**Product brief: 48 V rectifier shelf for telecom racks**

**Who and why**
- Operators of small telecom sites run 48 V loads and float-charge a battery. They want to start with one rectifier module and add more without cutting power.

**Product**
- A rack shelf that takes up to three plug-in rectifier modules and one plug-in controller.

**Goals**
- 54.4 V, 30 A in all, from 90 to 264 V AC.
- Swap a module on a live shelf without tools, with a pull under 100 N. A module of another voltage must not plug in.
- Change the controller from the front, with the loads running.
- Exhaust air at most 20 K above intake.

**Limits**
- 2U: 88.9 mm high at most, in a 450 mm rack opening.
- At most 600 mm deep over handles and terminals.
- At most 8.5 kg with one module.
- Mains cable pull 100 N; 30 N in any direction on each output terminal.
- Earth bond 0.1 ohm at most.
- Indoor cabinets; no sealing against dust or water.

**Must fit**
- Our module: 2.7 kg, 10 A, 83 W loss, own fan blowing front to rear. Case 105 x 71.6 x 350 mm behind a 130 mm wide front. Two M3 captive screws. Floating rear plug 48 x 32 mm, needing about 50 N; 6.5 mm key socket beside it, in a place set by the output voltage.
- Rack ears: on each side, groups of three 6-32 threads at 17, 152 and 379 mm behind the front.
- Two-hole 1/4 in lugs at 3/4, 7/8 or 1 in pitch.
- 1/2 in conduit fittings (22.2 mm holes), two entries; 10-32 earth stud.
- Alarm socket DE-9; battery probe socket DIN 41524, five pins.

**Volume and cost**
- 1,500 shelves a year.
- Factory cost under 240 euros without modules; tooling under 20,000 euros.

## Design

**What the brief already settles**

1. **Widths and loads.** Three 130 mm module fronts take 390 of the 450 mm opening. Three modules weigh 8.1 kg, or 79 N, and their plugs push with about 150 N together. Heat is 3 x 83 = 249 W. Mains current is (1,632 + 249) / 115 = 16 A at 115 V, and 21 A at 90 V.

2. **Modules abreast, wiring behind.** I set the bays at 131 mm pitch and give the controller a 26 mm wide front beside them. The fronts then span 419 mm. Front wiring would be easier to reach, but 450 - 390 - 26 leaves 34 mm, too little for the case sides, a cable clamp and two lugs. All cables therefore go to the rear.

**A light box that must not sag**

3. **Folded aluminium.** The case is 5052 sheet, 1.52 mm thick. Tray and cover use about 0.51 m2, or 2.1 kg. In 1 mm steel they would weigh 1.9 times as much, and the shelf with one module would reach about 9.3 kg against the limit of 8.5.

4. **A wall across the front.** An open front would leave the floor's front edge to hang on its own 1.52 mm. The tray instead folds up a full-width wall with a 106.8 x 73.7 mm mouth for each module. It carries the floor, stops the module fronts, holds the nuts for their screws and is tied to the cover. It also keeps exhaust from returning round the corners.

5. **Flush screws.** The body is 87.7 mm high, so raised heads above and below would break 2U. The floor and top take countersunk 3 mm screws.

**Guiding a live module home**

6. **One guide, used six times.** A folded channel sits below and above each module, with 0.6 mm of room a side. Eight lanced bridges lift the module 4.5 mm over the guide's sheet, clear of screw tips that stand 2 mm above it. Sliding on the bare floor would still need side lips, as separate pieces with their own screws. Moulded guides 347 mm long would take a large mould out of the tooling budget.

7. **A cross wall behind the bays.** It carries a backplane on 10 mm standoffs. Separate connectors would need nine wires a bay, 27 in all. Earth pins enter 11 mm, power pins 9 mm and signal pins 6.5 mm, so earth makes first and signals last.

8. **A key pin in each bay.** The 5 mm pin reaches 18.5 mm into the module, 7.5 mm ahead of the earth contacts. A wrong module stops before anything touches.

**Letting 249 W out of the back**

9. **Slots in line with the fans.** For a 15 K rise each module needs 83 / (1.2 x 1005 x 15) = 4.6 l/s. The cross wall has about 9,600 mm2 of slots, 43% of the modules' end area. The rear panel has 110 slots, about 5,400 mm2; the whole 13.8 l/s would leave them at 2.6 m/s. Empty bays get blank panels, or air would return through them. The guides' high lips part the bays.

**Terminals that cables will tug**

10. **Copper bars.** Each bar is 3.04 x 12.7 mm, tinned. At a 6.6 mm bolt hole 18.5 mm2 remains, so 30 A gives 1.6 A/mm2. The outer bolt has a round hole and the inner one a 13 mm slot, which covers all three lug pitches.

11. **Anchors ahead of the solder.** Bars held only by the backplane would pass every tug to soldered joints. Each bar is also screwed to a standoff insulator on a floor bracket, and passes through a nylon insulator in the rear panel. With 30 N sideways at the tip, the slot's inner end sees 30 x 31.9 / 9.4 = 102 MPa. Annealed copper would yield there, so the sheet is half-hard.

**Bringing mains in at one corner**

12. **A walled corner with its own cover.** The terminal block sits on a folded box 42 mm inside the rear face, with its screws toward the installer. Two screws free the cover. That cover is 1.9 mm steel, because it holds the cable clamp: the case's aluminium sheet would bend about six times as far under the 100 N pull. The second entry is a knockout in its side.

13. **Earth through bare metal.** Toothed washers bite the sheet at the earth joints and under the rear panel's pan screws. Powder coat is masked at nut seats and earth faces.

**A controller that leaves by the front**

14. **A sliding carrier.** The board stands on a folded plate between two moulded guides, held by one captive screw. After 51 mm of travel the ribbon plug can be reached. A plug-in rear connector would save that step but needs its own alignment. The ribbon's slack lies beside the first bay. The alarm and probe sockets have a small board at the rear corner.

**Making 1,500 a year**

- Tray, cover, cross wall, guides, rear panel, AC cover and AC box: turret punched, then folded, except for the flat rear panel. Stamping dies would use up the tooling money. Shared sheet thickness and bend radius keep set-ups few; the AC cover is the exception.
- Blanks, carrier and bar bracket: laser cut and folded.
- Output bars: laser cut, folded once, tumbled and tinned.
- Bar insulators and controller guides: moulded in PA6-GF30 V0, with 1 degree of draft. These are the only two moulds.
- Backplane, port board and controller board: FR4; the backplane has four copper layers.
- Bought: modules, bay connectors, terminal block, standoff insulators, sockets, clamp, grommets, captive screws and fasteners.

**Putting it together**

1. Press nuts, standoffs and studs into the sheet pieces.
2. Screw the lower guides into the tray and the upper ones into the cover.
3. Solder the mains wires into the backplane, fit it to the cross wall, then the wall to the tray.
4. Fit the port board and ribbon, then the bar bracket.
5. Fit the bars to their anchors; tighten their slotted feet last.
6. Fit the AC box and connect the mains wires.
7. Fit the cover, rear panel, bar insulators and terminal bolts.
8. Fit the AC cover with its clamp.
9. Slide in controller and module; hook in the blanks.

**Check against the brief**

- Height: 87.9 mm over powder coat and label, unloaded. The floor may sag an estimated 0.75 mm under three modules, which brings it to 88.65. The 0.25 mm then left of the 88.9 allowed rests on that estimate and must also cover the folding tolerances, so the limit isn't shown to be met. A body of 88 mm would come to 88.95, just over. Sag and tolerances have to be worked out before release, then tested loaded.
- Width: met, 438.5 mm overall and 221 mm at most from the middle, where the 450 mm opening allows 225. A fitting in the side entry stands outside this, so it goes on after the shelf is in the rack.
- Depth: met, 539 mm of 600 from bar tips to module handle.
- Mass: met, 7.4 kg of 8.5 with one module.
- Output: the bars suit 30 A. The backplane's copper isn't in the model yet and has to be worked out for that and for 21 A of mains. The bay connectors are rated 250 V: their maker must confirm 264 V, or they must change. Voltage and full load to be tested from 90 to 264 V.
- Module swap: no tools, met by layout. Plug force and sliding friction come to about 60 N of the 100 allowed; to be tested.
- Wrong module: met, the key leads the contacts.
- Controller change with loads running: met by layout; to be tested live.
- Air rise: to be tested; 20 K needs 3.4 l/s a module.
- Mains cable pull: about 96 MPa, averaged across the cover's slotted section; to be tested. DC01 may yield from 140 MPa, so the peaks at the slot ends and the two screws must be calculated first.
- Terminal pull: to be tested. The 102 MPa at the lug slot suits half-hard copper, but until the bar has taken up its play in the panel insulator, its anchor hole can see up to 30 x 76 / 12.6 = 181 MPa, which is close to yield. Before release that play must shrink, the anchor move nearer the panel or the bar grow thicker. About a tenth of a pull is estimated to reach the solder. The fitting instructions should therefore also have the cables tied to the rack.
- Earth bond: to be tested.
- Rack ears, lugs, conduit fittings, stud and sockets: met by their hole patterns and threads.
- Cost: not costed, and neither is the tooling; quotes are needed to set against the 240 and 20,000 euros. Punching, the shared guide and only two moulds serve it.

Weak spots still open: the connectors may give an estimated 0.45 mm under plug force, and their maker must say whether the 6 mm then left to the signal pins is enough. A battery wired backwards is stopped only by the modules' own output fuses. Reverse-polarity protection must be added, unless the buyer, still to be asked, has it on site.

design.py (build123d, millimetres) builds the pieces and their assembly, and ends with product, the parts list, where each made piece names the folder of its shop programs. Its other words: bodies: what moves as one, the first standing still; joins: how the copies of a body hold; joints: a tree, each at 0 in the pose drawn; after: joints that move first; stops: copies that meet at the end of a range; cables: drawn only; order: each copy with the way it comes from, and how far; show: about six seconds of the product at work; comes_out: pulls right out; yearly: how many are made in a year; spec: the ratings, loads, sizes and flows of such a product; tools: tool points with their payload. Part 1 of 2:

FILE: design.py
"""Three-bay 2U rectifier shelf, 54.4 V 30 A. The wiring side is at y = 0, the bays open toward +y."""
from build123d import *


# Case
WIDTH, DEPTH, HEIGHT = 432, 457, 87.7  # EIA-310 2U with the floor sagging, passes the 450 between rack posts
HALF = WIDTH / 2
T = 1.52  # all aluminium sheet; bent at a radius of one thickness
BEND = 2 * T
RELIEF, NOTCH = 2, 4  # width and depth of a bend relief
FIT = 0.2  # a side, between a folded piece and what it lies in
WALL_H, SKIRT_H, COVER_LIP_H, TRAY_LIP_H = 80, 22, 14, 9.5
TRAY_LIP_X = (-188, 211)
TAB_W, FRONT_TAB_H, REAR_TAB_H = 14, 16, 13.5
FRAME_X, FRAME_H, SILL_H = (-211, 211), 85.5, 7  # the tray's front wall, which carries the floor
TIE_Z = 78  # screws from that wall into the cover's front lip
SIDE_SCREW_Y, SIDE_SCREW_Z = (60, 185, 310, 435), 73
EAR_Y, EAR_NUTS = (78, 305, 440), ((0, 16), (0, 52), (-25, 34))  # 6-32 seats of the rack ears: rear, 152 forward and flush
ENTRY_NOTCH = (40, 32)  # in the tray's side, behind the second cable entry
LABEL, LABEL_AT = (50, 25), (-18, 20)

# Fasteners and their holes
WASHER_M3_T, WASHER_M5_T, WASHER_M6_T, LOCK_M4_T, RING_T, EARTH_NUT_T = 0.5, 1, 1.6, 0.9, 1, 3.2
TOOTHED_M3_T, TOOTHED_M4_T, TOOTHED_M5_T, NUT_M4_T = 0.4, 0.5, 0.6, 3.2
M3_CLEAR, M4_CLEAR, M6_CLEAR = 3.4, 4.5, 6.6
SINK_D, SINK_HOLE = 6.3, 4.1  # ISO 15065: the largest ISO 7046 M3 head lies flush, and the shelf stays within 2U
CLINCH_HOLE, EAR_HOLE, STUD_D, FERRULE_HOLE = 4.2, 4.75, 4.8, 5.5

# Bays
BAY_PITCH = 131
BAY_X = [22 + BAY_PITCH * i for i in (-1, 0, 1)]  # middle of each module
GUIDE_Y, GUIDE_SCREWS = 278.5, (78, 325)
GUIDE_L, GUIDE_LIP_H, DIVIDER_H, GUIDE_PLAY = 347, 12, 42, 1.2
RUNNER_L, RUNNER_W, RUNNER_H, RUNNER_PITCH = 70, 12, 4.5, 88
RUNNERS = [(x, RUNNER_PITCH * (i - 1.5)) for x in (-22, 22) for i in range(4)]
MODULE_W, MODULE_H, MODULE_END_Y, FAN_X = 105, 71.6, 107, -16
MODULE_Z = 2 * T + RUNNER_H
MOUTH = (MODULE_W + GUIDE_PLAY + 0.6, HEIGHT - 2 * SILL_H)
FACE_W, FACE_X, FACE_LIP, BEZEL_T = 130, -9.5, 8.5, 6  # front panels, from the middle of the module
FACE_Z = (0.3, HEIGHT)
TONGUE_X, TONGUE_L, TONGUE_ANGLE = 48.8, 5.8, 45  # a blank's hook behind the edge of its bay's mouth
LOCK_X, LOCK_Z = -64.5, (22, 66)  # captive screws
FERRULE_H = 6
KEY_AT, KEY_D, KEY_L, KEY_PLAY = (38, 56), 5, 24, 1.5  # place of the 48 V key

# Cross wall and backplane
CROSS_Y, CROSS_TOP, CROSS_LIP, CROSS_TOP_LIP, CROSS_SIDE_Z = 101.5, 85.7, 17, 30, (8, 78)
CROSS_ROOM = 1  # round its side flanges, in the cover's skirts
CROSS_SCREW_Y = CROSS_Y - 9.5
SLOT_W, SLOT_PITCH = 6, 8.5
SLOT_X = [BAY_X[1] + SLOT_PITCH * i for i in range(-22, 22)]
SLOT_ROWS = ((13.5, 11), (36, 27), (72, 16))  # middle and length
GROMMET_X, GROMMET_D, GROMMET_BORE, GROMMET_STRETCH = -191, 14, 10, 18  # the ribbon's is oblong, and passes its plugs
POST_H = 10  # standoffs of the backplane and the port board
BACK_X, BACK_H, BACK_T, BACK_Z = (-172, 208), 56, 2.4, 38
BACK_Y = CROSS_Y - POST_H - BACK_T
BACK_HOLES = [(x + 34 * s, -21 * s) for x in BAY_X for s in (-1, 1)][:-1] + [(BAY_X[0] - 34, -21), (202, -21), (202, 21)]
SOCKET = (48, 32, 14)
PIN_COLUMN, PIN_ROW, SIGNAL_X, PITCH = 18, 11, -9, 2.54
POWER_PINS = [(i * PIN_COLUMN, j * PIN_ROW) for i in (-1, 0, 1) for j in (1, -1)]  # plus, minus, earth, earth, line, neutral
SIGNAL_PINS = [(SIGNAL_X, j * PITCH) for j in (1, 0, -1)]  # share, good, trim
AC_WIRE_HOLES = [(188, j * PIN_ROW) for j in (1, -1, 0)]  # line, neutral, earth
BACK_HEADER_X, TAIL_HOLE = -160, 2.8

# Rear panel and AC cover
PANEL_X, PANEL_H, PANEL_CHAMFER, AC_X = (-214.5, 214.5), 85.5, 3, 139.5
HATCH_X, LAP_SCREW_X = 143, 144.5  # the panel's opening and its last screws, under the AC cover
PANEL_SCREW_X = [11.7 + 151.5 * i for i in (-1, 0, 1)]
PANEL_SCREW_Z = (7.5, 80)
LIP_SCREW_X = [-32 + 31.5 * i for i in (-1, 0, 1)]
VENT, VENT_PITCH, VENT_TOP = (16, 3.2), (19.8, 7.8), 66.6
VENT_X, AC_VENT_X = -167, 152.5
ALL_ROWS = range(8)
VENT_ROWS = [ALL_ROWS] * 6 + [(0, 5, 6, 7), (0,), range(5), range(3, 8)] + [ALL_ROWS] * 5 + [range(1, 8)]
CLAMP_ROWS = (0, 1, 5, 6, 7)
AC_VENT_ROWS = [ALL_ROWS] * 2 + [CLAMP_ROWS] * 2
AC_T = 1.9  # steel, for a pull of 100 N on the cable
AC_SIDE_X, AC_SIDE_L = HALF + 2 * T + AC_T, 48
ENTRY_D, ENTRY_X, ENTRY_Y = 22.2, 200.5, 23  # 1/2 in conduit knockouts
ENTRY_Z = VENT_TOP - 3 * VENT_PITCH[1]
KNOCKOUT_H = 1.5  # sheared all round but for two tabs, which are not drawn
CLAMP_SCREW_V, CLAMP_SCREW_H, CLAMP_EAR_X, CLAMP_STRAP_X = 9, 8, -4.5, 3.5
STUD_AT, STUD_L, BOND_AT = (128, 73.5), 14.3, (10, 66)

# Mains compartment
BOX_X, BOX_Y, BOX_TOP, BOX_SIDE_L, BOX_TAB_Z = (138, 213), 42, 84.5, 38, (43, 61)
BOX_SCREW_Y, BOX_FLOOR_X = BOX_Y + 9.5, (152, 200)
BOX_VENT, BOX_VENT_PITCH = (22, 4.5), 7.5
BLOCK, BLOCK_AT, BLOCK_PITCH, BLOCK_BASE, BLOCK_ROW = (28, 41, 14), (168, 40), 11, 6, 6  # row: screws from the middle
BOX_GROMMET_AT, BOX_STUD_AT, BOX_STUD_L, RING_TURN = (153, 73), (199, 66), 16, (175, 125)

# Output bars. They take 1/4 in two-hole lugs of 3/4, 7/8 and 1 in: the inner bolt stands in a slot
BAR_T, BAR_H, BAR_OUT, BAR_FOOT, BAR_END_R = 3.04, 12.7, 46, 32, 6
BAR_AT = [(-52, BACK_Z + 13.8), (-22, BACK_Z - 13.8)]  # plus, minus
BAR_TURN = (180, 0)  # their feet point toward each other
LUG_PITCH, LUG_SLOT = 22.2, M6_CLEAR + 6.4
LUG_Y = (-39.5 + LUG_PITCH, -39.5)
FOOT_X, FOOT_SLOT, BAR_TERMINAL = (-14, -25), 6.5, (9, 9, 7)
FOOT_Y = BACK_Y - BAR_TERMINAL[2]
ANCHOR_Y, ANCHOR_L, ANCHOR_FLATS, ANCHOR_TAP = 30, 16, 16, 6.5  # standoff insulators, which take the cables' pull
BRACKET_Y, BRACKET_RISE, BRACKET_SCREWS = (10, 70), 10, (44, 46)
BRACKET_X = (BAR_AT[0][0] - BAR_T / 2 - ANCHOR_L - T, BAR_AT[1][0] + BAR_T / 2 + ANCHOR_L + T)
TERMINAL_LEGS, LEG_HOLE = [(i * PITCH, j * PITCH) for i in (-1, 1) for j in (-1, 1)], 1.6
INSULATOR, INSULATOR_T, EAR_L, EAR_W, EAR_SCREW_X = (13, 24), 3.2, 22, 12, 15
SPIGOT, SPIGOT_H, BAR_PLAY = (7, 17), 5, 0.4

# Port board
BOARD_T = 1.6
PORT_X = -HALF - T + POST_H
PORT_Y, PORT_Z = (-1.3, 60), (6.5, 71.5)
PORT_HOLES = [(26, 28), (26, 58), (54, 58)]
PORT_HEADER = (40, 36)
DIN, DIN_Z, DIN_AXIS = (20, 16, 22), 61.8, 12
DSUB, DSUB_Z, DSUB_AXIS, DSUB_SCREWS = (30.8, 12.5, 12.5), 21.5, 6.3, 25  # DE-9, jack screws 4-40
DSUB_LOCK_Y, DSUB_LOCK_HOLE = 9.1, 3.2  # its board locks, from its flange
WINDOW_X, TAIL_NOTCH = -208.2, ((-211.7, -208), (57, 66))
WINDOW_Z, WINDOW_STEPS = 72.4, ((-192, 5.5), (-189.5, 37), (-183.3, 51.2))  # right edge and bottom of each step

# Controller
CONTROL_X = (-210.5, -184.5)
CONTROL_LOCK_X, CONTROL_LOCK_Z = sum(CONTROL_X) / 2, 12
RAIL_SCREWS = ((-205.5, 442.5), (-188, 451))
RAIL_X, RAIL_Y, RAIL_L = CONTROL_X[0] + T / 2, 391.5, 124
RAIL_BOSSES = [(x - RAIL_X, RAIL_Y - y) for x, y in RAIL_SCREWS]
RAIL_BOSSES.append((RAIL_BOSSES[0][0], -RAIL_BOSSES[0][1]))  # at the far end, for the lower guide only
RAIL_FOOT, RAIL_WEB, RAIL_LIP, RAIL_WALL, RAIL_GAP, BOSS_D = 4.4, 1.8, 4, 1.6, 2.1, 6.5
RAIL_LEAD, RAIL_FLARE, PLATE_CHAMFER = 4, 1, 3  # lead-ins
PLATE_L, PLATE_Z = 118, (T + RAIL_FOOT + RAIL_WEB, 79.2)
CARD_POST_H, CARD_Y, CARD_Z = 6, (345, DEPTH - 0.5), (20, 76)
CARD_X = CONTROL_X[0] + CARD_POST_H
CARD_HOLES = [(y, z) for y in (351, 432) for z in (25, 71)]
CARD_HEADER = (417, 48)  # reached after 51 of travel
LAMP_Z, TRIMMER_Z, JACK_Z, FRONT_AXIS = (71, 64.5, 58, 51.5), 42.5, (33, 25), 4
HEADER, RIBBON_PLUG = (9, 28, 15), (6, 25)

DRAFT, ROOT_R = 1, 0.4  # of the mouldings
X, Y, Z = Vector(1, 0, 0), Vector(0, 1, 0), Vector(0, 0, 1)
ON, UNDER = (Align.CENTER, Align.CENTER, Align.MIN), (Align.CENTER, Align.CENTER, Align.MAX)
CUT = Mode.SUBTRACT


def seats(normal, points):
    """Places for fasteners: z points out of the face that the head bears on."""
    return [Plane(p, z_dir=normal).location for p in points]


def behind(places, depth):
    """The same places, turned round on the far face of a stack."""
    return [p * Location((0, 0, -depth), (180, 0, 0)) for p in places]


def raised(places, height):
    return [p * Pos(0, 0, height) for p in places]


def both_sides(points):
    return [s for side in (-1, 1) for s in seats(X * side, [(side * (HALF + T), y, z) for y, z in points])]


def four(pitches, x=0, y=0):
    return [(x + i * pitches[0] / 2, y + j * pitches[1] / 2) for i in (-1, 1) for j in (-1, 1)]


GUIDE_HOLES = four(GUIDE_SCREWS)
FLOOR_SEATS = seats(-Z, [(x + u, GUIDE_Y + v, 0) for x in BAY_X for u, v in GUIDE_HOLES])
TOP_SEATS = seats(Z, [(x + u, GUIDE_Y + v, HEIGHT) for x in BAY_X for u, v in GUIDE_HOLES])
RAIL_TOP_SEATS = seats(Z, [(x, y, HEIGHT) for x, y in RAIL_SCREWS])
RAIL_FLOOR_SEATS = seats(-Z, [(RAIL_X + u, RAIL_Y + v, 0) for u, v in RAIL_BOSSES])
SIDE_SEATS = both_sides([(y, SIDE_SCREW_Z) for y in SIDE_SCREW_Y])
EAR_SEATS = both_sides([(y + u, z) for y in EAR_Y for u, z in EAR_NUTS])
CROSS_SIDE_SEATS = both_sides([(CROSS_SCREW_Y, z) for z in (20, SIDE_SCREW_Z)])
CROSS_FLOOR_SEATS = seats(-Z, [(x, CROSS_SCREW_Y, 0) for x in BAY_X])
CROSS_SEATS = CROSS_SIDE_SEATS + CROSS_FLOOR_SEATS
BRACKET_SEATS = seats(-Z, [(x, y, 0) for x, y in four(BRACKET_SCREWS, sum(BRACKET_X) / 2, sum(BRACKET_Y) / 2)])
BOX_SEATS = seats(-Z, [(x, BOX_SCREW_Y, 0) for x in BOX_FLOOR_X]) + seats(X, [(HALF + T, BOX_SCREW_Y, sum(BOX_TAB_Z) / 2)])
BLOCK_SEATS = seats(-Y, [(BLOCK_AT[0], BOX_Y, BLOCK_AT[1] + s * 1.5 * BLOCK_PITCH) for s in (-1, 1)])
BOX_STUD_SEAT = Plane.XZ.location * Pos(*BOX_STUD_AT, -BOX_Y)
LAP_SEATS = seats(-Y, [(LAP_SCREW_X, -T, z) for z in PANEL_SCREW_Z])
LOW_SEATS = seats(-Y, [(x, -T, PANEL_SCREW_Z[0]) for x in PANEL_SCREW_X])  # the last one holds the AC cover
HIGH_SEATS = seats(-Y, [(x, -T, PANEL_SCREW_Z[1]) for x in LIP_SCREW_X + PANEL_SCREW_X])  # likewise
AC_SEATS = raised([LOW_SEATS[-1], HIGH_SEATS[-1]], AC_T)
PANEL_SEATS = LOW_SEATS[:-1] + HIGH_SEATS[:-1]
INSULATOR_SEATS = seats(-Y, [(x + EAR_SCREW_X, -T, z) for x, z in BAR_AT])
STUD_SEAT, BOND_SEAT = seats(-Y, [(x, -T, z) for x, z in (STUD_AT, BOND_AT)])
TAB_X = [x + LOCK_X for x in BAY_X]
COVER_FRONT_X = (TAB_X[0] - TAB_W / 2, FRAME_X[1])
TIE_SEATS = seats(Y, [(x, DEPTH, TIE_Z) for x in TAB_X])
LOCKS = seats(Y, [(x, DEPTH + T, z) for x in TAB_X for z in LOCK_Z] + [(CONTROL_LOCK_X, DEPTH + T, CONTROL_LOCK_Z)])
BACK_POSTS = seats(-Y, [(x, CROSS_Y, BACK_Z + v) for x, v in BACK_HOLES])
KEY_SEATS = seats(Y, [(x + KEY_AT[0], CROSS_Y, KEY_AT[1]) for x in BAY_X])
PORT_POSTS = seats(X, [(-HALF - T, y, z) for y, z in PORT_HOLES])
CARD_POSTS = seats(X, [(CONTROL_X[0], y, z) for y, z in CARD_HOLES])
BAR_PLACES = [Location((x, FOOT_Y, z), (0, turn, 0)) for (x, z), turn in zip(BAR_AT, BAR_TURN)]
FOOT_SEATS = [place * seat for place in BAR_PLACES for seat in seats(-Y, [(u, -BAR_T, 0) for u in FOOT_X])]
TERMINAL_AT = [(s.position.X, s.position.Z - BACK_Z) for s in FOOT_SEATS]
ANCHOR_SEATS = [place * Plane((-BAR_T / 2, ANCHOR_Y - FOOT_Y, 0), z_dir=-X).location for place in BAR_PLACES]
LEG_SEATS = behind(ANCHOR_SEATS, BAR_T + ANCHOR_L + T)
LUG_SEATS = seats(-X, [(x - BAR_T / 2, y, z) for x, z in BAR_AT for y in LUG_Y])
TRAY_SINKS = FLOOR_SEATS + RAIL_FLOOR_SEATS + SIDE_SEATS + TIE_SEATS + CROSS_SEATS + BRACKET_SEATS + BOX_SEATS


def span(us, vs, mode=Mode.ADD):
    """A rectangle of a sketch, between two pairs of coordinates."""
    with Locations((sum(us) / 2, sum(vs) / 2)):
        Rectangle(abs(us[1] - us[0]), abs(vs[1] - vs[0]), mode=mode)


def about(middle, width):
    return middle - width / 2, middle + width / 2


def relieve(us, edge, inward):
    """Sets a stretch of a sketch's edge back to where its bend starts, with a relief at each end."""
    span((us[0] - RELIEF, us[1] + RELIEF), (edge, edge + inward * NOTCH), CUT)
    span(us, (edge + inward * BEND, edge + inward * NOTCH))


def flange(corner, out, up, width, height, t=T):
    """A square bend and its leg. corner: the middle of the outside corner line."""
    with BuildPart() as leg:
        with BuildSketch(Plane(corner, x_dir=out, z_dir=out.cross(up))):
            with Locations((-2 * t, 2 * t)):
                Circle(2 * t)
                Circle(t, mode=CUT)
            span((-2 * t, 0), (0, 2 * t), Mode.INTERSECT)
            span((-t, 0), (2 * t, height))
        extrude(amount=width / 2, both=True)
    return leg.part


def pierce(places, d):
    with Locations(*places):
        Hole(d / 2, depth=2 * T + FIT)


def countersink(places):
    with Locations(*places):
        CounterSinkHole(SINK_HOLE / 2, SINK_D / 2, depth=T, counter_sink_angle=90)


def vents(first_x, columns):
    return [(first_x + i * VENT_PITCH[0], VENT_TOP - j * VENT_PITCH[1]) for i, rows in enumerate(columns) for j in rows]


def make_tray():
    with BuildPart() as tray:
        with BuildSketch():
            span(about(0, WIDTH + 2 * T - 2 * BEND), (0, DEPTH))
            relieve(TRAY_LIP_X, 0, 1)
            relieve(FRAME_X, DEPTH, -1)
        extrude(amount=T)
        for side in (-1, 1):
            add(flange((side * (HALF + T), DEPTH / 2, 0), X * side, Z, DEPTH, WALL_H))
        add(flange((sum(TRAY_LIP_X) / 2, 0, 0), -Y, Z, TRAY_LIP_X[1] - TRAY_LIP_X[0], TRAY_LIP_H))
        with BuildSketch(Plane.XZ):  # the lip rises round each nut
            for first, last in zip(PANEL_SCREW_X[:-1] + [LAP_SCREW_X], PANEL_SCREW_X):
                span((first - TAB_W / 2, last + TAB_W / 2), (TRAY_LIP_H, REAR_TAB_H))
        extrude(amount=-T)
        add(flange((0, DEPTH, 0), Y, Z, FRAME_X[1] - FRAME_X[0], FRAME_H))
        with BuildSketch(Plane.XZ.offset(-DEPTH)):  # the front wall closes the corners against the exhaust
            span(about(0, WIDTH - 2 * FIT), (SILL_H - RELIEF, FRAME_H))
        extrude(amount=T)
        with BuildSketch(Plane.XZ.offset(-DEPTH)):  # mouths of the controller and the bays
            span((FRAME_X[0], CONTROL_X[1]), about(HEIGHT / 2, MOUTH[1]))
            span(about(CONTROL_LOCK_X, TAB_W), (SILL_H, CONTROL_LOCK_Z + 6), CUT)
            with Locations(*[(x, HEIGHT / 2) for x in BAY_X]):
                Rectangle(*MOUTH)
        extrude(amount=T, mode=CUT)
        with BuildSketch(Plane.YZ.offset(HALF)):
            span((0, ENTRY_NOTCH[0]), about(ENTRY_Z, ENTRY_NOTCH[1]))
        extrude(amount=T, mode=CUT)
        countersink(TRAY_SINKS)
        pierce(LOW_SEATS + LAP_SEATS[:1] + LOCKS + PORT_POSTS, CLINCH_HOLE)
        pierce(EAR_SEATS, EAR_HOLE)
    return tray.part


def make_cover():
    lip_w, front = WIDTH - 2 * NOTCH, DEPTH - T
    with BuildPart() as cover:
        with BuildSketch(Plane.XY.offset(HEIGHT)):
            span(about(0, WIDTH - 2 * (FIT + BEND)), (NOTCH, front - NOTCH))
            span(about(0, lip_w), (BEND, NOTCH))
            span(COVER_FRONT_X, (front - NOTCH, front - BEND))
            span((-lip_w / 2, COVER_FRONT_X[0] - RELIEF), (front - NOTCH, DEPTH))  # over the controller
        extrude(amount=-T)
        for side in (-1, 1):
            add(flange((side * (HALF - FIT), front / 2, HEIGHT), X * side, -Z, front - 2 * NOTCH, SKIRT_H))
        with BuildSketch(Plane.YZ):  # notches for the cross wall's side flanges, behind the tray's sides
            span((CROSS_Y - CROSS_LIP - CROSS_ROOM, CROSS_Y + CROSS_ROOM), (0, CROSS_SIDE_Z[1] + CROSS_ROOM))
        extrude(amount=HALF, both=True, mode=CUT)
        add(flange((0, 0, HEIGHT), -Y, -Z, lip_w, COVER_LIP_H))
        add(flange((sum(COVER_FRONT_X) / 2, front, HEIGHT), Y, -Z, COVER_FRONT_X[1] - COVER_FRONT_X[0], SILL_H))
        with BuildSketch(Plane.XZ.offset(-front)):  # the lip drops round each nut
            for x in TAB_X:
                span(about(x, TAB_W), (HEIGHT - FRONT_TAB_H, HEIGHT - SILL_H))
        extrude(amount=T)
        countersink(TOP_SEATS + RAIL_TOP_SEATS)
        pierce(SIDE_SEATS + HIGH_SEATS + LAP_SEATS[1:] + TIE_SEATS, CLINCH_HOLE)
    return cover.part


def make_guide():
    """The module rides on lanced bridges. The high lips of the lower and upper guide wall its bay off from the ribbon and the next bay."""
    half = (MODULE_W + GUIDE_PLAY) / 2 + T
    with BuildPart() as guide:
        Box(2 * (half - BEND), GUIDE_L, T, align=ON)
        for side, height in ((-1, DIVIDER_H), (1, GUIDE_LIP_H)):
            add(flange((side * half, 0, 0), X * side, Z, GUIDE_L, height))
        for z, mode in ((T, Mode.ADD), (0, CUT)):
            with BuildSketch(*[Plane.YZ.offset(x).shift_origin((x, y, z)) for x, y in RUNNERS]):
                Trapezoid(RUNNER_L, RUNNER_H, 45, align=(Align.CENTER, Align.MIN))
            extrude(amount=RUNNER_W / 2, both=True, mode=mode)
        pierce(GUIDE_HOLES, CLINCH_HOLE)
    return guide.part

def make_cross_wall():
    """Slotted all over, but for room round its connectors, standoffs and keys. Its side flanges hold it at top and bottom against the modules' plugs."""
    web_w, side_h = WIDTH - 2 * NOTCH, CROSS_SIDE_Z[1] - CROSS_SIDE_Z[0]
    taken = [(x, BACK_Z, SOCKET[0] + 6, SOCKET[1]) for x in BAY_X] + [(s.position.X, s.position.Z, 9, 9) for s in BACK_POSTS + KEY_SEATS]
    with BuildPart() as wall:
        with BuildSketch(Plane.XZ.offset(-CROSS_Y)):
            span(about(0, web_w), (T + BEND, CROSS_TOP - BEND))
            span(about(0, WIDTH - 2 * (FIT + BEND)), CROSS_SIDE_Z)
            with Locations(*[(x, BACK_Z) for x in BAY_X]):
                Rectangle(SOCKET[0] + 2, SOCKET[1] + 2, mode=CUT)
            for z, length in SLOT_ROWS:
                with Locations(*[(x, z) for x in SLOT_X if all(2 * abs(x - u) > w + SLOT_W or 2 * abs(z - v) > h + length for u, v, w, h in taken)]):
                    SlotOverall(length, SLOT_W, rotation=90, mode=CUT)
            with Locations((GROMMET_X, BACK_Z)):
                SlotCenterToCenter(GROMMET_STRETCH, GROMMET_D, rotation=90, mode=CUT)
        extrude(amount=T)
        add(flange((0, CROSS_Y, T), -Z, -Y, web_w, CROSS_LIP))
        add(flange((0, CROSS_Y, CROSS_TOP), Z, -Y, web_w, CROSS_TOP_LIP))
        for side in (-1, 1):
            add(flange((side * (HALF - FIT), CROSS_Y, sum(CROSS_SIDE_Z) / 2), X * side, -Y, side_h, CROSS_LIP))
        pierce(CROSS_SEATS + BACK_POSTS + KEY_SEATS, CLINCH_HOLE)
    return wall.part


def make_ac_box():
    """Carries the terminal block and the supply's earth stud behind the AC cover, and walls the mains wires off from the DC side."""
    left, right = BOX_X[0] + NOTCH, BOX_X[1] - RELIEF
    side_z = (T + 2 * BEND, BOX_TOP)
    with BuildPart() as box:
        with BuildSketch(Plane.XZ.offset(-BOX_Y)):
            span((left, right), (T + BEND, BOX_TOP))
            span((BOX_X[0] + BEND, left), side_z)
            span((right, HALF - BEND), BOX_TAB_Z)
            with Locations(BOX_GROMMET_AT):
                Circle(GROMMET_D / 2, mode=CUT)
            with Locations((BOX_STUD_AT[0] - 3, 30)), GridLocations(0, BOX_VENT_PITCH, 1, 6):
                SlotOverall(*BOX_VENT, mode=CUT)
        extrude(amount=-T)
        add(flange(((left + right) / 2, BOX_Y, T), -Z, Y, right - left, CROSS_LIP))
        add(flange((HALF, BOX_Y, sum(BOX_TAB_Z) / 2), X, Y, BOX_TAB_Z[1] - BOX_TAB_Z[0], CROSS_LIP))
        add(flange((BOX_X[0], BOX_Y + T, sum(side_z) / 2), -X, -Y, side_z[1] - side_z[0], BOX_SIDE_L))
        with BuildSketch(Plane.YZ.offset(BOX_X[0])):
            with Locations((BOX_Y + T - BOX_SIDE_L / 2, sum(side_z) / 2)), GridLocations(0, BOX_VENT_PITCH, 1, 9):
                SlotOverall(*BOX_VENT)
        extrude(amount=T, mode=CUT)
        pierce(BOX_SEATS + BLOCK_SEATS, CLINCH_HOLE)
        pierce([BOX_STUD_SEAT], 4)
    return box.part


def make_bar_bracket():
    """A channel on the floor, with a leg beside each output bar."""
    with BuildPart() as bracket:
        with BuildSketch(Plane.XY.offset(T)):
            span((BRACKET_X[0] + BEND, BRACKET_X[1] - BEND), BRACKET_Y)
        extrude(amount=T)
        for x, out, (_, z) in zip(BRACKET_X, (-X, X), BAR_AT):
            add(flange((x, sum(BRACKET_Y) / 2, T), out, Z, BRACKET_Y[1] - BRACKET_Y[0], z + BRACKET_RISE - T))
        pierce(BRACKET_SEATS, CLINCH_HOLE)
        pierce(LEG_SEATS, M4_CLEAR)
    return bracket.part


def make_rear_panel():
    with BuildPart() as panel:
        with BuildSketch(Plane.XZ) as face:
            span(PANEL_X, (0, PANEL_H))
            chamfer(face.vertices().group_by(Axis.Y)[-1], PANEL_CHAMFER)
            span((HATCH_X, PANEL_X[1]), (REAR_TAB_H, HEIGHT - COVER_LIP_H), CUT)
            with Locations(*vents(VENT_X, VENT_ROWS)):
                SlotOverall(*VENT, mode=CUT)
            with Locations(*BAR_AT):
                Rectangle(SPIGOT[0] + 2 * ROOT_R, SPIGOT[1] + 2 * ROOT_R, mode=CUT)
            for right, bottom in WINDOW_STEPS:  # the alarm and probe ports
                span((WINDOW_X, right), (bottom, WINDOW_Z), CUT)
            span(*TAIL_NOTCH, CUT)
        extrude(amount=T)
        pierce(LOW_SEATS + HIGH_SEATS, M3_CLEAR)
        countersink(LAP_SEATS)
        pierce(INSULATOR_SEATS, CLINCH_HOLE)
        pierce([STUD_SEAT], STUD_D)
        pierce([BOND_SEAT], M4_CLEAR)
    return panel.part


def make_ac_cover():
    """It laps over the end of the rear panel."""
    slots = vents(AC_VENT_X, AC_VENT_ROWS)
    corner_slots = slots[-len(CLAMP_ROWS):]
    with BuildPart() as cover:
        with BuildSketch(Plane.XZ.offset(T)):
            span((AC_X, AC_SIDE_X - 2 * AC_T), (0, PANEL_H))
        extrude(amount=AC_T)
        add(flange((AC_SIDE_X, -T - AC_T, PANEL_H / 2), X, Y, PANEL_H, AC_SIDE_L, AC_T))
        with BuildSketch(Plane.XZ.offset(T + AC_T)):
            with Locations(*slots):
                SlotOverall(*VENT)
            for x, z in corner_slots:  # the last column runs round the corner
                span((x, AC_SIDE_X), about(z, VENT[1]))
            with Locations((ENTRY_X, ENTRY_Z)):
                Circle(ENTRY_D / 2)
        extrude(amount=-2 * AC_T, mode=CUT)
        with BuildSketch(Plane.YZ.offset(AC_SIDE_X)):
            with Locations(*[(AC_T - T, z) for _, z in corner_slots]):
                SlotOverall(VENT[0] / 2, VENT[1])
        extrude(amount=-AC_T, mode=CUT)
        for x, mode in ((AC_SIDE_X, CUT), (AC_SIDE_X - AC_T, Mode.ADD)):  # the second entry, a knockout
            with BuildSketch(Plane.YZ.offset(x)):
                with Locations((ENTRY_Y, ENTRY_Z)):
                    Circle(ENTRY_D / 2)
            extrude(amount=-KNOCKOUT_H, mode=mode)
        pierce(AC_SEATS, M3_CLEAR)
    return cover.part


def face_lips(middle, width):
    """Top and bottom lips of a front panel, which stiffen it and are its finger grips."""
    return [flange((middle, DEPTH, z), way, Y, width, FACE_LIP) for z, way in zip(FACE_Z, (-Z, Z))]


def make_blank():
    """Its tongue fills the height of the bay's mouth and hooks behind its edge; two captive screws hold the other end."""
    tongue_h = MOUTH[1] - 2 * FIT
    with BuildPart() as blank:
        with BuildSketch(Plane.XZ.offset(-DEPTH)):
            span(about(FACE_X, FACE_W), (FACE_Z[0] + BEND, FACE_Z[1] - BEND))
            span((TONGUE_X - 1, FACE_X + FACE_W / 2), about(HEIGHT / 2, tongue_h + 2 * RELIEF), CUT)
            span((TONGUE_X - 1, TONGUE_X), about(HEIGHT / 2, tongue_h))
        extrude(amount=-T)
        add(face_lips(FACE_X, FACE_W))
        with BuildSketch(Plane((TONGUE_X, DEPTH - T, HEIGHT / 2))):
            Circle(BEND)
            Circle(T, mode=CUT)
            Polygon((0, 0), (2 * BEND * Y).rotate(Axis.Z, -TONGUE_ANGLE), (0, 2 * BEND), align=None, mode=Mode.INTERSECT)
            with Locations(Rot(0, 0, -TONGUE_ANGLE)):
                span((0, TONGUE_L), (T, BEND))
        extrude(amount=tongue_h / 2, both=True)
        pierce(seats(Y, [(LOCK_X, DEPTH, z) for z in LOCK_Z]), FERRULE_HOLE)
    return blank.part


def make_carrier():
    """The controller's front panel and backing plate."""
    left, right = CONTROL_X
    axis_x = CARD_X + BOARD_T + FRONT_AXIS
    with BuildPart() as carrier:
        with BuildSketch(Plane.XZ.offset(-DEPTH)):
            span(CONTROL_X, (FACE_Z[0] + BEND, FACE_Z[1] - BEND))
            span((left, left + NOTCH), (PLATE_Z[0] - RELIEF, PLATE_Z[1] + RELIEF), CUT)
            span((left + BEND, left + NOTCH), PLATE_Z)
        extrude(amount=-T)
        add(face_lips(CONTROL_LOCK_X, right - left))
        add(flange((left, DEPTH + T, sum(PLATE_Z) / 2), -X, -Y, PLATE_Z[1] - PLATE_Z[0], PLATE_L))
        chamfer(carrier.edges().filter_by(Axis.X).group_by(Axis.Y)[0], PLATE_CHAMFER)
        pierce(seats(Y, [(axis_x, DEPTH, z) for z in LAMP_Z]), M3_CLEAR)
        pierce(seats(Y, [(axis_x, DEPTH, z) for z in (TRIMMER_Z, *JACK_Z)]), M4_CLEAR)
        pierce(LOCKS[-1:], FERRULE_HOLE)
        pierce(CARD_POSTS, CLINCH_HOLE)
    return carrier.part


def make_rail():
    """The controller's guide. Its web lies on z = 0, with the groove above and the feet below."""
    inner, outer, end = RAIL_GAP / 2, RAIL_GAP / 2 + RAIL_WALL, RAIL_L / 2
    with BuildPart() as rail:
        with BuildSketch():
            Rectangle(2 * outer, RAIL_L)
            with BuildLine():
                Polyline((0, RAIL_BOSSES[0][1]), *RAIL_BOSSES[:2])
            trace(line_width=RAIL_WALL * 2)
            with Locations(*RAIL_BOSSES):
                Circle(BOSS_D / 2)
        extrude(amount=RAIL_WEB)
        with BuildSketch(Plane.YZ):  # the groove's floor is ramped at each end
            Polygon((end - RAIL_LEAD, RAIL_WEB), (end, RAIL_WEB - RAIL_FLARE), (end, RAIL_WEB), align=None)
            mirror(about=Plane.YZ)
        extrude(amount=outer, both=True, mode=CUT)
        with BuildSketch(Plane.XY.offset(RAIL_WEB - RAIL_FLARE)):  # lips, with a lead-in at each end
            Polygon((outer, -end), (outer, end), (outer - 0.9, end), (inner, end - RAIL_LEAD), (inner, RAIL_LEAD - end), (outer - 0.9, -end), align=None)
            mirror(about=Plane.YZ)
        extrude(amount=RAIL_LIP + RAIL_FLARE, taper=DRAFT)
        with BuildSketch():
            with GridLocations(inner + outer, 0, 2, 1):
                Rectangle(RAIL_WALL, RAIL_L)
            with Locations(*RAIL_BOSSES):
                Circle(BOSS_D / 2)
        extrude(amount=-RAIL_FOOT, taper=DRAFT)
        with Locations(*RAIL_BOSSES):
            Hole(2.6 / 2)
    return rail.part


def make_bar():
    """The foot lies on the backplane's terminals at y = 0. It is screwed last, and its slots take up the error of the bend."""
    length = FOOT_Y + BAR_OUT
    with BuildPart() as bar:
        with BuildSketch(Plane.XZ):
            span((-BAR_FOOT, -1.5 * BAR_T), about(0, BAR_H))
            with Locations(*[(x, 0) for x in FOOT_X]):
                SlotOverall(FOOT_SLOT, M4_CLEAR, mode=CUT)
        extrude(amount=BAR_T)
        add(flange((BAR_T / 2, 0, 0), X, -Y, BAR_H, length, BAR_T))
        fillet(bar.edges().filter_by(Axis.X).group_by(Axis.Y)[0], BAR_END_R)
        with BuildSketch(Plane.YZ):
            with Locations((LUG_Y[0] - FOOT_Y, 0)):
                SlotOverall(LUG_SLOT, M6_CLEAR)
            for y, d in ((LUG_Y[1], M6_CLEAR), (ANCHOR_Y, M4_CLEAR)):
                with Locations((y - FOOT_Y, 0)):
                    Circle(d / 2)
        extrude(amount=BAR_T, both=True, mode=CUT)
    return bar.part


def make_insulator():
    """Its flange lies on the rear panel at z = 0, and its spigot lines the panel's window."""
    with BuildPart() as insulator:
        with BuildSketch() as outline:
            Rectangle(*INSULATOR)
            span((0, EAR_L), about(0, EAR_W))
            fillet(outline.vertices(), 2)
        extrude(amount=INSULATOR_T, taper=DRAFT)
        with BuildSketch():
            RectangleRounded(*SPIGOT, 0.8)
        extrude(amount=-SPIGOT_H, taper=DRAFT)
        fillet(insulator.faces().filter_by(Plane.XY).sort_by(Axis.Z)[1].inner_wires()[0].edges(), ROOT_R)
        for depth in (INSULATOR_T, -SPIGOT_H):
            with BuildSketch():
                Rectangle(BAR_T + BAR_PLAY, BAR_H + BAR_PLAY)
            extrude(amount=depth, taper=-DRAFT, mode=CUT)
        with Locations((EAR_SCREW_X, 0)):
            Hole(M3_CLEAR / 2)
    return insulator.part


def bare_board(us, vs, thickness, holes):
    with BuildPart() as board:
        with BuildSketch():
            span(us, vs)
            with Locations(*holes):
                Circle(3.2 / 2, mode=CUT)
        extrude(amount=thickness)
    return board.part


def make_backplane():
    with BuildPart() as board:
        add(bare_board(BACK_X, about(0, BACK_H), BACK_T, BACK_HOLES))
        with Locations(*[(x + u, v) for x in BAY_X for u, v in POWER_PINS], *AC_WIRE_HOLES):
            Hole(TAIL_HOLE / 2)
        with Locations(*TERMINAL_AT), Locations(*TERMINAL_LEGS):
            Hole(LEG_HOLE / 2)
    return board.part


def make_port_board():
    with BuildPart() as board:
        add(bare_board(PORT_Y, PORT_Z, BOARD_T, PORT_HOLES))
        with Locations((PORT_Y[0] + DSUB_LOCK_Y, DSUB_Z)), GridLocations(0, DSUB_SCREWS, 1, 2):
            Hole(DSUB_LOCK_HOLE / 2)
    return board.part


def make_controller_board():
    return bare_board(CARD_Y, CARD_Z, BOARD_T, CARD_HOLES)


# Bought units

def make_rectifier():
    """The module's case, with its air outlets and key socket."""
    middle = MODULE_Z + MODULE_H / 2
    with BuildPart() as case:
        with BuildSketch(Plane.XZ.offset(-MODULE_END_Y)):
            span(about(0, MODULE_W), about(middle, MODULE_H))
        extrude(amount=MODULE_END_Y - DEPTH)
        chamfer(case.edges().group_by(Axis.Y)[0], 2)
        with BuildSketch(Plane.XY.offset(middle)):  # the air's way through it
            span(about(FAN_X, 64), (MODULE_END_Y + 4, DEPTH))
            span(about(0, MODULE_W - 3), (MODULE_END_Y + 4, MODULE_END_Y + 40))
        extrude(amount=MODULE_H / 2 - 1.5, both=True, mode=CUT)
        with BuildSketch(Plane.XZ.offset(-MODULE_END_Y)):
            with Locations((0, BACK_Z)):
                Rectangle(*SOCKET[:2])
                with GridLocations(9 * SLOT_PITCH, 0, 2, 1), GridLocations(SLOT_PITCH, 0, 3, 1):
                    SlotOverall(22, SLOT_W, rotation=90)
            with Locations((0, 70), (0, 16)), GridLocations(SLOT_PITCH, 0, 12, 1):
                SlotOverall(11, SLOT_W, rotation=90)
        extrude(amount=-4, mode=CUT)
        with Locations(*seats(-Y, [(KEY_AT[0], MODULE_END_Y, KEY_AT[1])])):
            CounterSinkHole((KEY_D + KEY_PLAY) / 2, KEY_D / 2 + 2, depth=4, counter_sink_angle=90)
    return case.part


def make_rectifier_front():
    """Fan grille, handle, switch and lamp."""
    face = Plane.XZ.offset(-DEPTH - BEZEL_T)
    with BuildPart() as front:
        with BuildSketch(face):
            span(about(FACE_X, FACE_W), FACE_Z)
            with Locations((FAN_X, HEIGHT / 2)), GridLocations(21, 6, 3, 11):
                SlotOverall(19.5, 4.5, mode=CUT)
        extrude(amount=BEZEL_T)
        with BuildSketch(Plane.YZ.offset(41)) as loop:
            span((DEPTH + BEZEL_T, DEPTH + 36), about(HEIGHT / 2 - 4, 60))
            span((DEPTH + BEZEL_T, DEPTH + 30), about(HEIGHT / 2 - 4, 48), CUT)
            fillet(loop.vertices().filter_by_position(Axis.X, DEPTH + 20, DEPTH + 40), 5)
        extrude(amount=8)
        with Locations(*seats(Y, [(26, DEPTH + BEZEL_T, 30)])):
            Box(19, 12, 3, align=ON)
        with Locations((26, DEPTH + BEZEL_T, 60)):
            Sphere(2.5)
        with Locations(*seats(Y, [(LOCK_X, DEPTH + BEZEL_T, z) for z in LOCK_Z])):
            CounterBoreHole(FERRULE_HOLE / 2, 6, BEZEL_T - T)
    return front.part


def make_rectifier_plug():
    """Earth pins stand foremost, then power, then the signals."""
    with BuildPart() as plug:
        Box(*SOCKET[:2], 4, align=UNDER)
        for u, v in POWER_PINS:
            with Locations((u, v)):
                Cylinder(1.8, 10.5 if u else 12.5, align=ON)
        with Locations(*SIGNAL_PINS):
            Cylinder(0.5, 8, align=ON)
        chamfer([e for e in plug.edges().filter_by(GeomType.CIRCLE) if e.center().Z > 10], 1)
    return plug.part


def make_bay_connector():
    with BuildPart() as socket:
        Box(*SOCKET, align=UNDER)
        with Locations(Location((0, 0, -SOCKET[2]), (180, 0, 0))):
            with Locations(*POWER_PINS):
                CounterSinkHole(1.82, 3, depth=12, counter_sink_angle=90)
            with Locations(*SIGNAL_PINS):
                CounterSinkHole(0.52, 1.1, depth=12, counter_sink_angle=90)
    return socket.part


def make_ac_block():
    """Two poles, each with a screw for the supply (+x) and one for the wire to the backplane."""
    with BuildPart() as block:
        Box(*BLOCK[:2], BLOCK_BASE, align=ON)
        with GridLocations(0, BLOCK_PITCH, 1, 3):
            Box(BLOCK[0], 1.5, BLOCK[2], align=ON)
        with Locations((0, 0, BLOCK_BASE)), GridLocations(2 * BLOCK_ROW, BLOCK_PITCH, 2, 2):
            Cylinder(3.8, 4, align=ON)
            with Locations((0, 0, 4)):
                Box(8, 1, 2, mode=CUT)
        with GridLocations(0, 3 * BLOCK_PITCH, 1, 2):
            Hole(M3_CLEAR / 2)
    return block.part


def make_anchor():
    with BuildPart() as anchor:
        with BuildSketch():
            RegularPolygon(ANCHOR_FLATS / 2, 6, major_radius=False)
        extrude(amount=ANCHOR_L)
        with Locations((0, 0, 0), (0, 0, ANCHOR_L)):
            Hole(2, depth=ANCHOR_TAP)
    return anchor.part


def make_bar_terminal():
    with BuildPart() as terminal:
        Box(*BAR_TERMINAL, align=UNDER)
        Hole(2)
    return terminal.part


def make_header():
    with BuildPart() as header:
        Box(HEADER[0], HEADER[1], 9, align=ON)
        Box(*RIBBON_PLUG, HEADER[2], align=ON)
    return header.part

def make_din_socket():
    """Its mouth faces -x."""
    with BuildPart() as socket:
        Box(DIN[1], DIN[0], DIN[2], align=(Align.MIN, Align.CENTER, Align.MIN))
        with BuildSketch(Plane.YZ):
            with Locations((0, DIN_AXIS)):
                Circle(6.8)
                Circle(5.8, mode=CUT)
                with PolarLocations(3.5, 5, 180, 180, endpoint=True):
                    Circle(0.8)
                with Locations((0, 5.5)):
                    Rectangle(2.4, 2)
            with Locations((0, DIN[2] - 2.2), (1.5 - DIN[0] / 2, 6), (DIN[0] / 2 - 1.5, 6)):
                Circle(0.7)
        extrude(amount=10, mode=CUT)
    return socket.part


def make_dsub_body():
    with BuildPart() as body:
        with Locations((0.8, 0)):
            Box(DSUB[1], DSUB[0], DSUB[2], align=(Align.MIN, Align.CENTER, Align.MIN))
        with BuildSketch(Plane.YZ.offset(0.8)):
            with Locations((0, DSUB_AXIS)):
                Trapezoid(15.6, 7, 80, rotation=180)
        extrude(amount=-6.8)
        with BuildSketch(Plane.YZ.offset(-6)):
            for count, v in ((5, 1.42), (4, -1.42)):
                with Locations((0, DSUB_AXIS + v)), GridLocations(2.77, 0, count, 1):
                    Circle(0.55)
        extrude(amount=5, mode=CUT)
    return body.part


def make_dsub_shell():
    """Flange, shell and the two jack screws."""
    with BuildPart() as shell:
        with BuildSketch(Plane.YZ):
            span(about(0, DSUB[0]), (0, DSUB[2]))
        extrude(amount=0.8)
        with BuildSketch(Plane.YZ) as rim:
            with Locations((0, DSUB_AXIS)):
                Trapezoid(17, 8.2, 80, rotation=180)
            fillet(rim.vertices(), 1.5)
        extrude(amount=-6)
        with BuildSketch(Plane.YZ):
            with Locations((0, DSUB_AXIS)), GridLocations(DSUB_SCREWS, 0, 2, 1):
                RegularPolygon(2.75, 6)
                Circle(1.4, mode=CUT)
        extrude(amount=-5)
        add(make_dsub_body(), mode=CUT)
    return shell.part


def make_board_fitting(length, nose_d, bore=0):
    """A right-angle lamp or test jack; its nose points to +x, through the front panel."""
    with BuildPart() as fitting:
        Box(length, 5, FRONT_AXIS + 2.5, align=(Align.MAX, Align.CENTER, Align.MIN))
        with Locations(*seats(X, [(0, 0, FRONT_AXIS)])):
            Cylinder(nose_d / 2, 3.5, align=ON)
            if bore:
                Cylinder(bore / 2, length, mode=CUT)
        fillet(fitting.edges().group_by(Axis.X)[-1].sort_by(SortBy.LENGTH)[-1], 0.5 if bore else 1.2)
    return fitting.part


def make_clamp_body():
    """A two-screw connector for sheathed cable, on the AC cover's face at z = 0."""
    with BuildPart() as body:
        Cylinder(10.5, 8, align=UNDER)
        Cylinder(12.5, 2, align=ON)
        with BuildSketch():
            Circle(9.5)
            span((-10, CLAMP_EAR_X), (-10, 10), Mode.INTERSECT)
        extrude(amount=12.5)
        with BuildSketch(Plane.YZ.offset(CLAMP_EAR_X)):
            with Locations((0, CLAMP_SCREW_H)):
                SlotOverall(2 * CLAMP_SCREW_V + 8, 9)
                with GridLocations(2 * CLAMP_SCREW_V, 0, 2, 1):
                    Circle(2, mode=CUT)
        extrude(amount=-3)
        Hole(7.5)
        with Locations(*seats(X, [(CLAMP_EAR_X, s * CLAMP_SCREW_V, CLAMP_SCREW_H) for s in (-1, 1)])):
            Hole(2)
    return body.part


def make_clamp_strap():
    with BuildPart() as strap:
        with BuildSketch(Plane.XY.offset(CLAMP_SCREW_H)):
            with BuildLine():
                x = CLAMP_STRAP_X - 0.6
                FilletPolyline((x, -13), (x, -4.8), (x - 5, 0), (x, 4.8), (x, 13), radius=1.5)
            trace(line_width=1.2)
        extrude(amount=4.5, both=True)
        fillet(strap.edges().filter_by(Axis.X).filter_by(lambda e: abs(e.center().Y) > 12), 3)
        pierce(seats(X, [(CLAMP_STRAP_X, s * CLAMP_SCREW_V, CLAMP_SCREW_H) for s in (-1, 1)]), 4.3)
    return strap.part


def make_locknut():
    with BuildPart() as nut:
        with BuildSketch():
            Circle(12.5)
            with PolarLocations(12.5, 6):
                Rectangle(3, 4)
            Circle(10.5, mode=CUT)
        extrude(amount=3)
    return nut.part


def make_ring_terminal():
    with BuildPart() as terminal:
        with BuildSketch():
            Circle(4.75)
            span((0, 8), about(0, 4.8))
            Circle(2.15, mode=CUT)
        extrude(amount=RING_T)
        with BuildSketch(Plane.YZ.offset(7.5)):
            with Locations((0, 2.8)):
                Circle(2.8)
                Circle(1.8, mode=CUT)
        extrude(amount=6.2)
    return terminal.part


def make_grommet(stretch=0):
    with BuildPart() as grommet:
        for z, d, height in ((0, GROMMET_D + 4, 2), (-1.5, GROMMET_D, 1.5), (-3.5, GROMMET_D + 4, 2)):
            with BuildSketch(Plane.XY.offset(z)):
                for size, mode in ((d, Mode.ADD), (GROMMET_BORE, CUT)):
                    SlotOverall(size + stretch, size, rotation=90, mode=mode)
            extrude(amount=height)
        ends = grommet.edges().group_by(Axis.Z)
        fillet(ends[0] + ends[-1], 0.8)
    return grommet.part


def make_label():
    with BuildPart() as label:
        with BuildSketch():
            RectangleRounded(*LABEL, 3)
        extrude(amount=0.1)
    return label.part


# Fasteners

def cross_recess(z, size):
    with Locations((0, 0, z)):
        Box(size, size / 4, size * 0.7, mode=CUT)
        Box(size / 4, size, size * 0.7, mode=CUT)


def make_pan_screw(d, length, head_d, head_h):
    with BuildPart() as screw:
        Cylinder(head_d / 2, head_h, align=ON)
        fillet(screw.edges().sort_by(Axis.Z)[-1], head_h / 2)
        Cylinder(d / 2, length, align=UNDER)
        cross_recess(head_h, d)
    return screw.part


def make_flat_screw(length):
    with BuildPart() as screw:
        Cone(1.5, SINK_D / 2, SINK_D / 2 - 1.5, align=UNDER)
        Cylinder(5.5 / 2, length, align=UNDER, mode=Mode.INTERSECT)
        Cylinder(1.5, length, align=UNDER)
        cross_recess(0, 3)
    return screw.part


def make_hexagon(d, flats, height, shank=0):
    """A nut, or with a shank a bolt."""
    with BuildPart() as part:
        with BuildSketch():
            RegularPolygon(flats / 2, 6, major_radius=False)
        extrude(amount=height)
        with BuildPart(mode=Mode.INTERSECT) as turned:
            Cylinder(flats * 0.58, height, align=ON)
            chamfer(turned.edges().filter_by(GeomType.CIRCLE), flats * 0.07)
        if shank:
            Cylinder(d / 2, shank, align=UNDER)
        else:
            Hole(d / 2)
    return part.part


def make_ring(bore, d, height, split=False):
    """A washer or a standoff; split, a spring lock washer."""
    with BuildPart() as ring:
        Cylinder(d / 2, height, align=ON)
        Hole(bore / 2)
        if split:
            with Locations(Location((d / 2, 0, height / 2), (30, 0, 0))):
                Box(d, 0.4, 4 * height, mode=CUT)
    return ring.part


def make_toothed_washer(bore, d, height):
    """Drawn pressed flat."""
    with BuildPart() as washer:
        add(make_ring(bore, d, height))
        with PolarLocations(d / 2, 8):
            Box((d - bore) / 2, d / 8, 2 * height, mode=CUT)
    return washer.part


def make_clinch(bore, d, height, shank_d, shank_h=0.9):
    """A self-clinching nut, or the ferrule of a captive screw."""
    with BuildPart() as nut:
        Cylinder(d / 2, height, align=ON)
        Cylinder(shank_d / 2, shank_h, align=UNDER)
        Hole(bore / 2)
    return nut.part


def make_stud(d, length):
    """Self-clinching, from the sheet's far face at z = 0. Its head, sunk flush into that face, is not drawn"""
    with BuildPart() as stud:
        Cylinder(d / 2, length, align=ON)
        chamfer(stud.edges().sort_by(Axis.Z)[-1], 0.5)
    return stud.part


def make_key_pin():
    with BuildPart() as pin:
        Cylinder(KEY_D / 2, KEY_L, align=ON)
        chamfer(pin.edges().sort_by(Axis.Z)[-1], 1.8)
        add(make_hexagon(3, 7, 2.5, 4.5))
    return pin.part


def make_thumb_screw():
    with BuildPart() as screw:
        with BuildSketch():
            Circle(5)
            with PolarLocations(5.1, 18):
                Circle(0.45, mode=CUT)
        extrude(amount=6.5)
        Cylinder(1.5, FERRULE_H + 5, align=UNDER)
    return screw.part


if __name__ == "__main__":
    guide, rail, bar, insulator, blank = make_guide(), make_rail(), make_bar(), make_insulator(), make_blank()
    socket, header, lamp, jack = make_bay_connector(), make_header(), make_board_fitting(6, 3), make_board_fitting(10, 4, 2)
    flat_screw, rail_screw = make_flat_screw(5), make_flat_screw(8)
    screw_m3, long_m3, screw_m4 = make_pan_screw(3, 6, 5.6, 2.4), make_pan_screw(3, 8, 5.6, 2.4), make_pan_screw(4, 8, 8, 3.1)
    clinch, ear_nut = make_clinch(3, 6.3, 1.5, CLINCH_HOLE), make_clinch(3.5, 7.1, 1.8, EAR_HOLE)
    ferrule, thumb_screw = make_clinch(3.1, 7.5, FERRULE_H, FERRULE_HOLE, 1.4), make_thumb_screw()
    post, card_post, key_pin = make_ring(3, CLINCH_HOLE, POST_H), make_ring(3, CLINCH_HOLE, CARD_POST_H), make_key_pin()
    bar_terminal, lock_m4, washer_m3 = make_bar_terminal(), make_ring(4.1, 7.6, LOCK_M4_T, True), make_ring(3.2, 7, WASHER_M3_T)
    bolt_m6, nut_m6 = make_hexagon(6, 10, 4, 16), make_hexagon(6, 10, 5.2)
    washer_m6, lock_m6 = make_ring(6.4, 12, WASHER_M6_T), make_ring(6.1, 11.8, WASHER_M6_T, True)
    earth_nut, earth_washer = make_hexagon(STUD_D, 9.5, EARTH_NUT_T), make_ring(5.3, 10, WASHER_M5_T)
    clamp_screw, block_screw, nut_m4 = make_pan_screw(4, 19, 7.5, 3), make_pan_screw(3, 10, 5.6, 2.4), make_hexagon(4, 7, NUT_M4_T)
    toothed_m3, toothed_m4 = make_toothed_washer(3.2, 6, TOOTHED_M3_T), make_toothed_washer(4.3, 8, TOOTHED_M4_T)
    anchor, ring_terminal = make_anchor(), make_ring_terminal()

    back = Plane.XZ.location * Pos(0, BACK_Z, -BACK_Y - BACK_T)  # each board's own frame
    port, card = Plane.YZ.offset(PORT_X).location, Plane.YZ.offset(CARD_X).location
    entry = Plane.XZ.location * Pos(ENTRY_X, ENTRY_Z, T + AC_T)
    bond = Pos(BOND_AT[0], 0, BOND_AT[1]) * Rot(-90, 0, 0)

    # Each earth joint: toothed washer on the bare sheet, rings, lock washer, nut. The supply's earth has a second nut of its own
    rings = raised([bond] + [BOX_STUD_SEAT * Location((0, 0, n * RING_T), (0, 0, turn)) for n, turn in enumerate(RING_TURN)], TOOTHED_M4_T)
    bond_locks = raised(rings[::2], RING_T) + raised(rings[-1:], RING_T + LOCK_M4_T + NUT_M4_T)

    assembly = Compound(children=[
        Location() * make_tray(),  # Tray-1
        Location() * make_cover(),  # Cover-1
        Pos(*LABEL_AT, HEIGHT) * make_label(),  # Label-1
        Location() * make_cross_wall(),  # Cross wall-1
        Location() * make_rear_panel(),  # Rear panel-1
        Location() * make_ac_cover(),  # AC cover-1
        Location() * make_ac_box(),  # AC box-1
        Location() * make_bar_bracket(),  # Bar bracket-1
        *[Pos(x, GUIDE_Y, T) * guide for x in BAY_X],  # Bay guide
        *[Location((x, GUIDE_Y, HEIGHT - T), (180, 0, 0)) * guide for x in BAY_X],  # Bay guide
        Pos(RAIL_X, RAIL_Y, T + RAIL_FOOT) * rail,  # Controller guide-1
        Location((RAIL_X, RAIL_Y, HEIGHT - T - RAIL_FOOT), (180, 0, 0)) * rail,  # Controller guide-2
        *[s * flat_screw for s in FLOOR_SEATS + TOP_SEATS],  # Guide screw
        *[s * clinch for s in behind(FLOOR_SEATS + TOP_SEATS, 2 * T)],  # Guide nut
        *[s * rail_screw for s in RAIL_FLOOR_SEATS + RAIL_TOP_SEATS],  # Thread-forming screw
        *[s * flat_screw for s in SIDE_SEATS + TIE_SEATS],  # Cover screw
        *[s * clinch for s in behind(SIDE_SEATS, 2 * T + FIT) + behind(TIE_SEATS, 2 * T)],  # Cover nut
        *[s * ear_nut for s in behind(EAR_SEATS, T)],  # Ear nut
        *[s * flat_screw for s in CROSS_SEATS],  # Wall screw
        *[s * clinch for s in behind(CROSS_SIDE_SEATS, 2 * T + FIT) + behind(CROSS_FLOOR_SEATS, 2 * T) + behind(KEY_SEATS, T)],  # Wall nut
        *[s * flat_screw for s in BRACKET_SEATS + BOX_SEATS],  # Bracket screw
        *[s * clinch for s in behind(BRACKET_SEATS + BOX_SEATS, 2 * T) + behind(BLOCK_SEATS, T)],  # Bracket nut
        *[s * screw_m3 for s in raised(PANEL_SEATS, TOOTHED_M3_T)],  # Panel screw
        *[s * long_m3 for s in raised(AC_SEATS, TOOTHED_M3_T)],  # AC cover screw
        *[s * toothed_m3 for s in PANEL_SEATS + AC_SEATS],  # Panel toothed washer
        *[s * flat_screw for s in LAP_SEATS],  # Lap screw
        *[s * clinch for s in behind(LOW_SEATS + LAP_SEATS + HIGH_SEATS, 2 * T)],  # Panel nut
        *[s * clinch for s in behind(LOCKS, 2 * T)],  # Front nut
        *[s * key_pin for s in KEY_SEATS],  # Key pin
        Location((GROMMET_X, CROSS_Y, BACK_Z), (-90, 0, 0)) * make_grommet(GROMMET_STRETCH),  # Ribbon grommet-1
        Plane.XZ.location * Pos(*BOX_GROMMET_AT, -BOX_Y) * make_grommet(),  # Grommet-1
        back * make_backplane(),  # Backplane-1
        *[back * Pos(x, 0) * socket for x in BAY_X],  # Bay connector
        Plane.XZ.location * Pos(*BLOCK_AT, -BOX_Y) * make_ac_block(),  # AC terminal block-1
        *[s * block_screw for s in raised(BLOCK_SEATS, BLOCK_BASE)],  # Block screw
        back * Pos(BACK_HEADER_X, 0, BACK_T) * header,  # Ribbon header-1
        *[s * post for s in BACK_POSTS],  # Backplane standoff
        *[s * long_m3 for s in raised(BACK_POSTS, POST_H + BACK_T)],  # Backplane screw
        *[s * bar_terminal for s in raised(FOOT_SEATS, -BAR_T)],  # Bar terminal
        *[s * bar for s in BAR_PLACES],  # Output bar
        *[s * anchor for s in behind(ANCHOR_SEATS, BAR_T)],  # Bar anchor
        *[s * screw_m4 for s in raised(ANCHOR_SEATS + LEG_SEATS, LOCK_M4_T)],  # Anchor screw
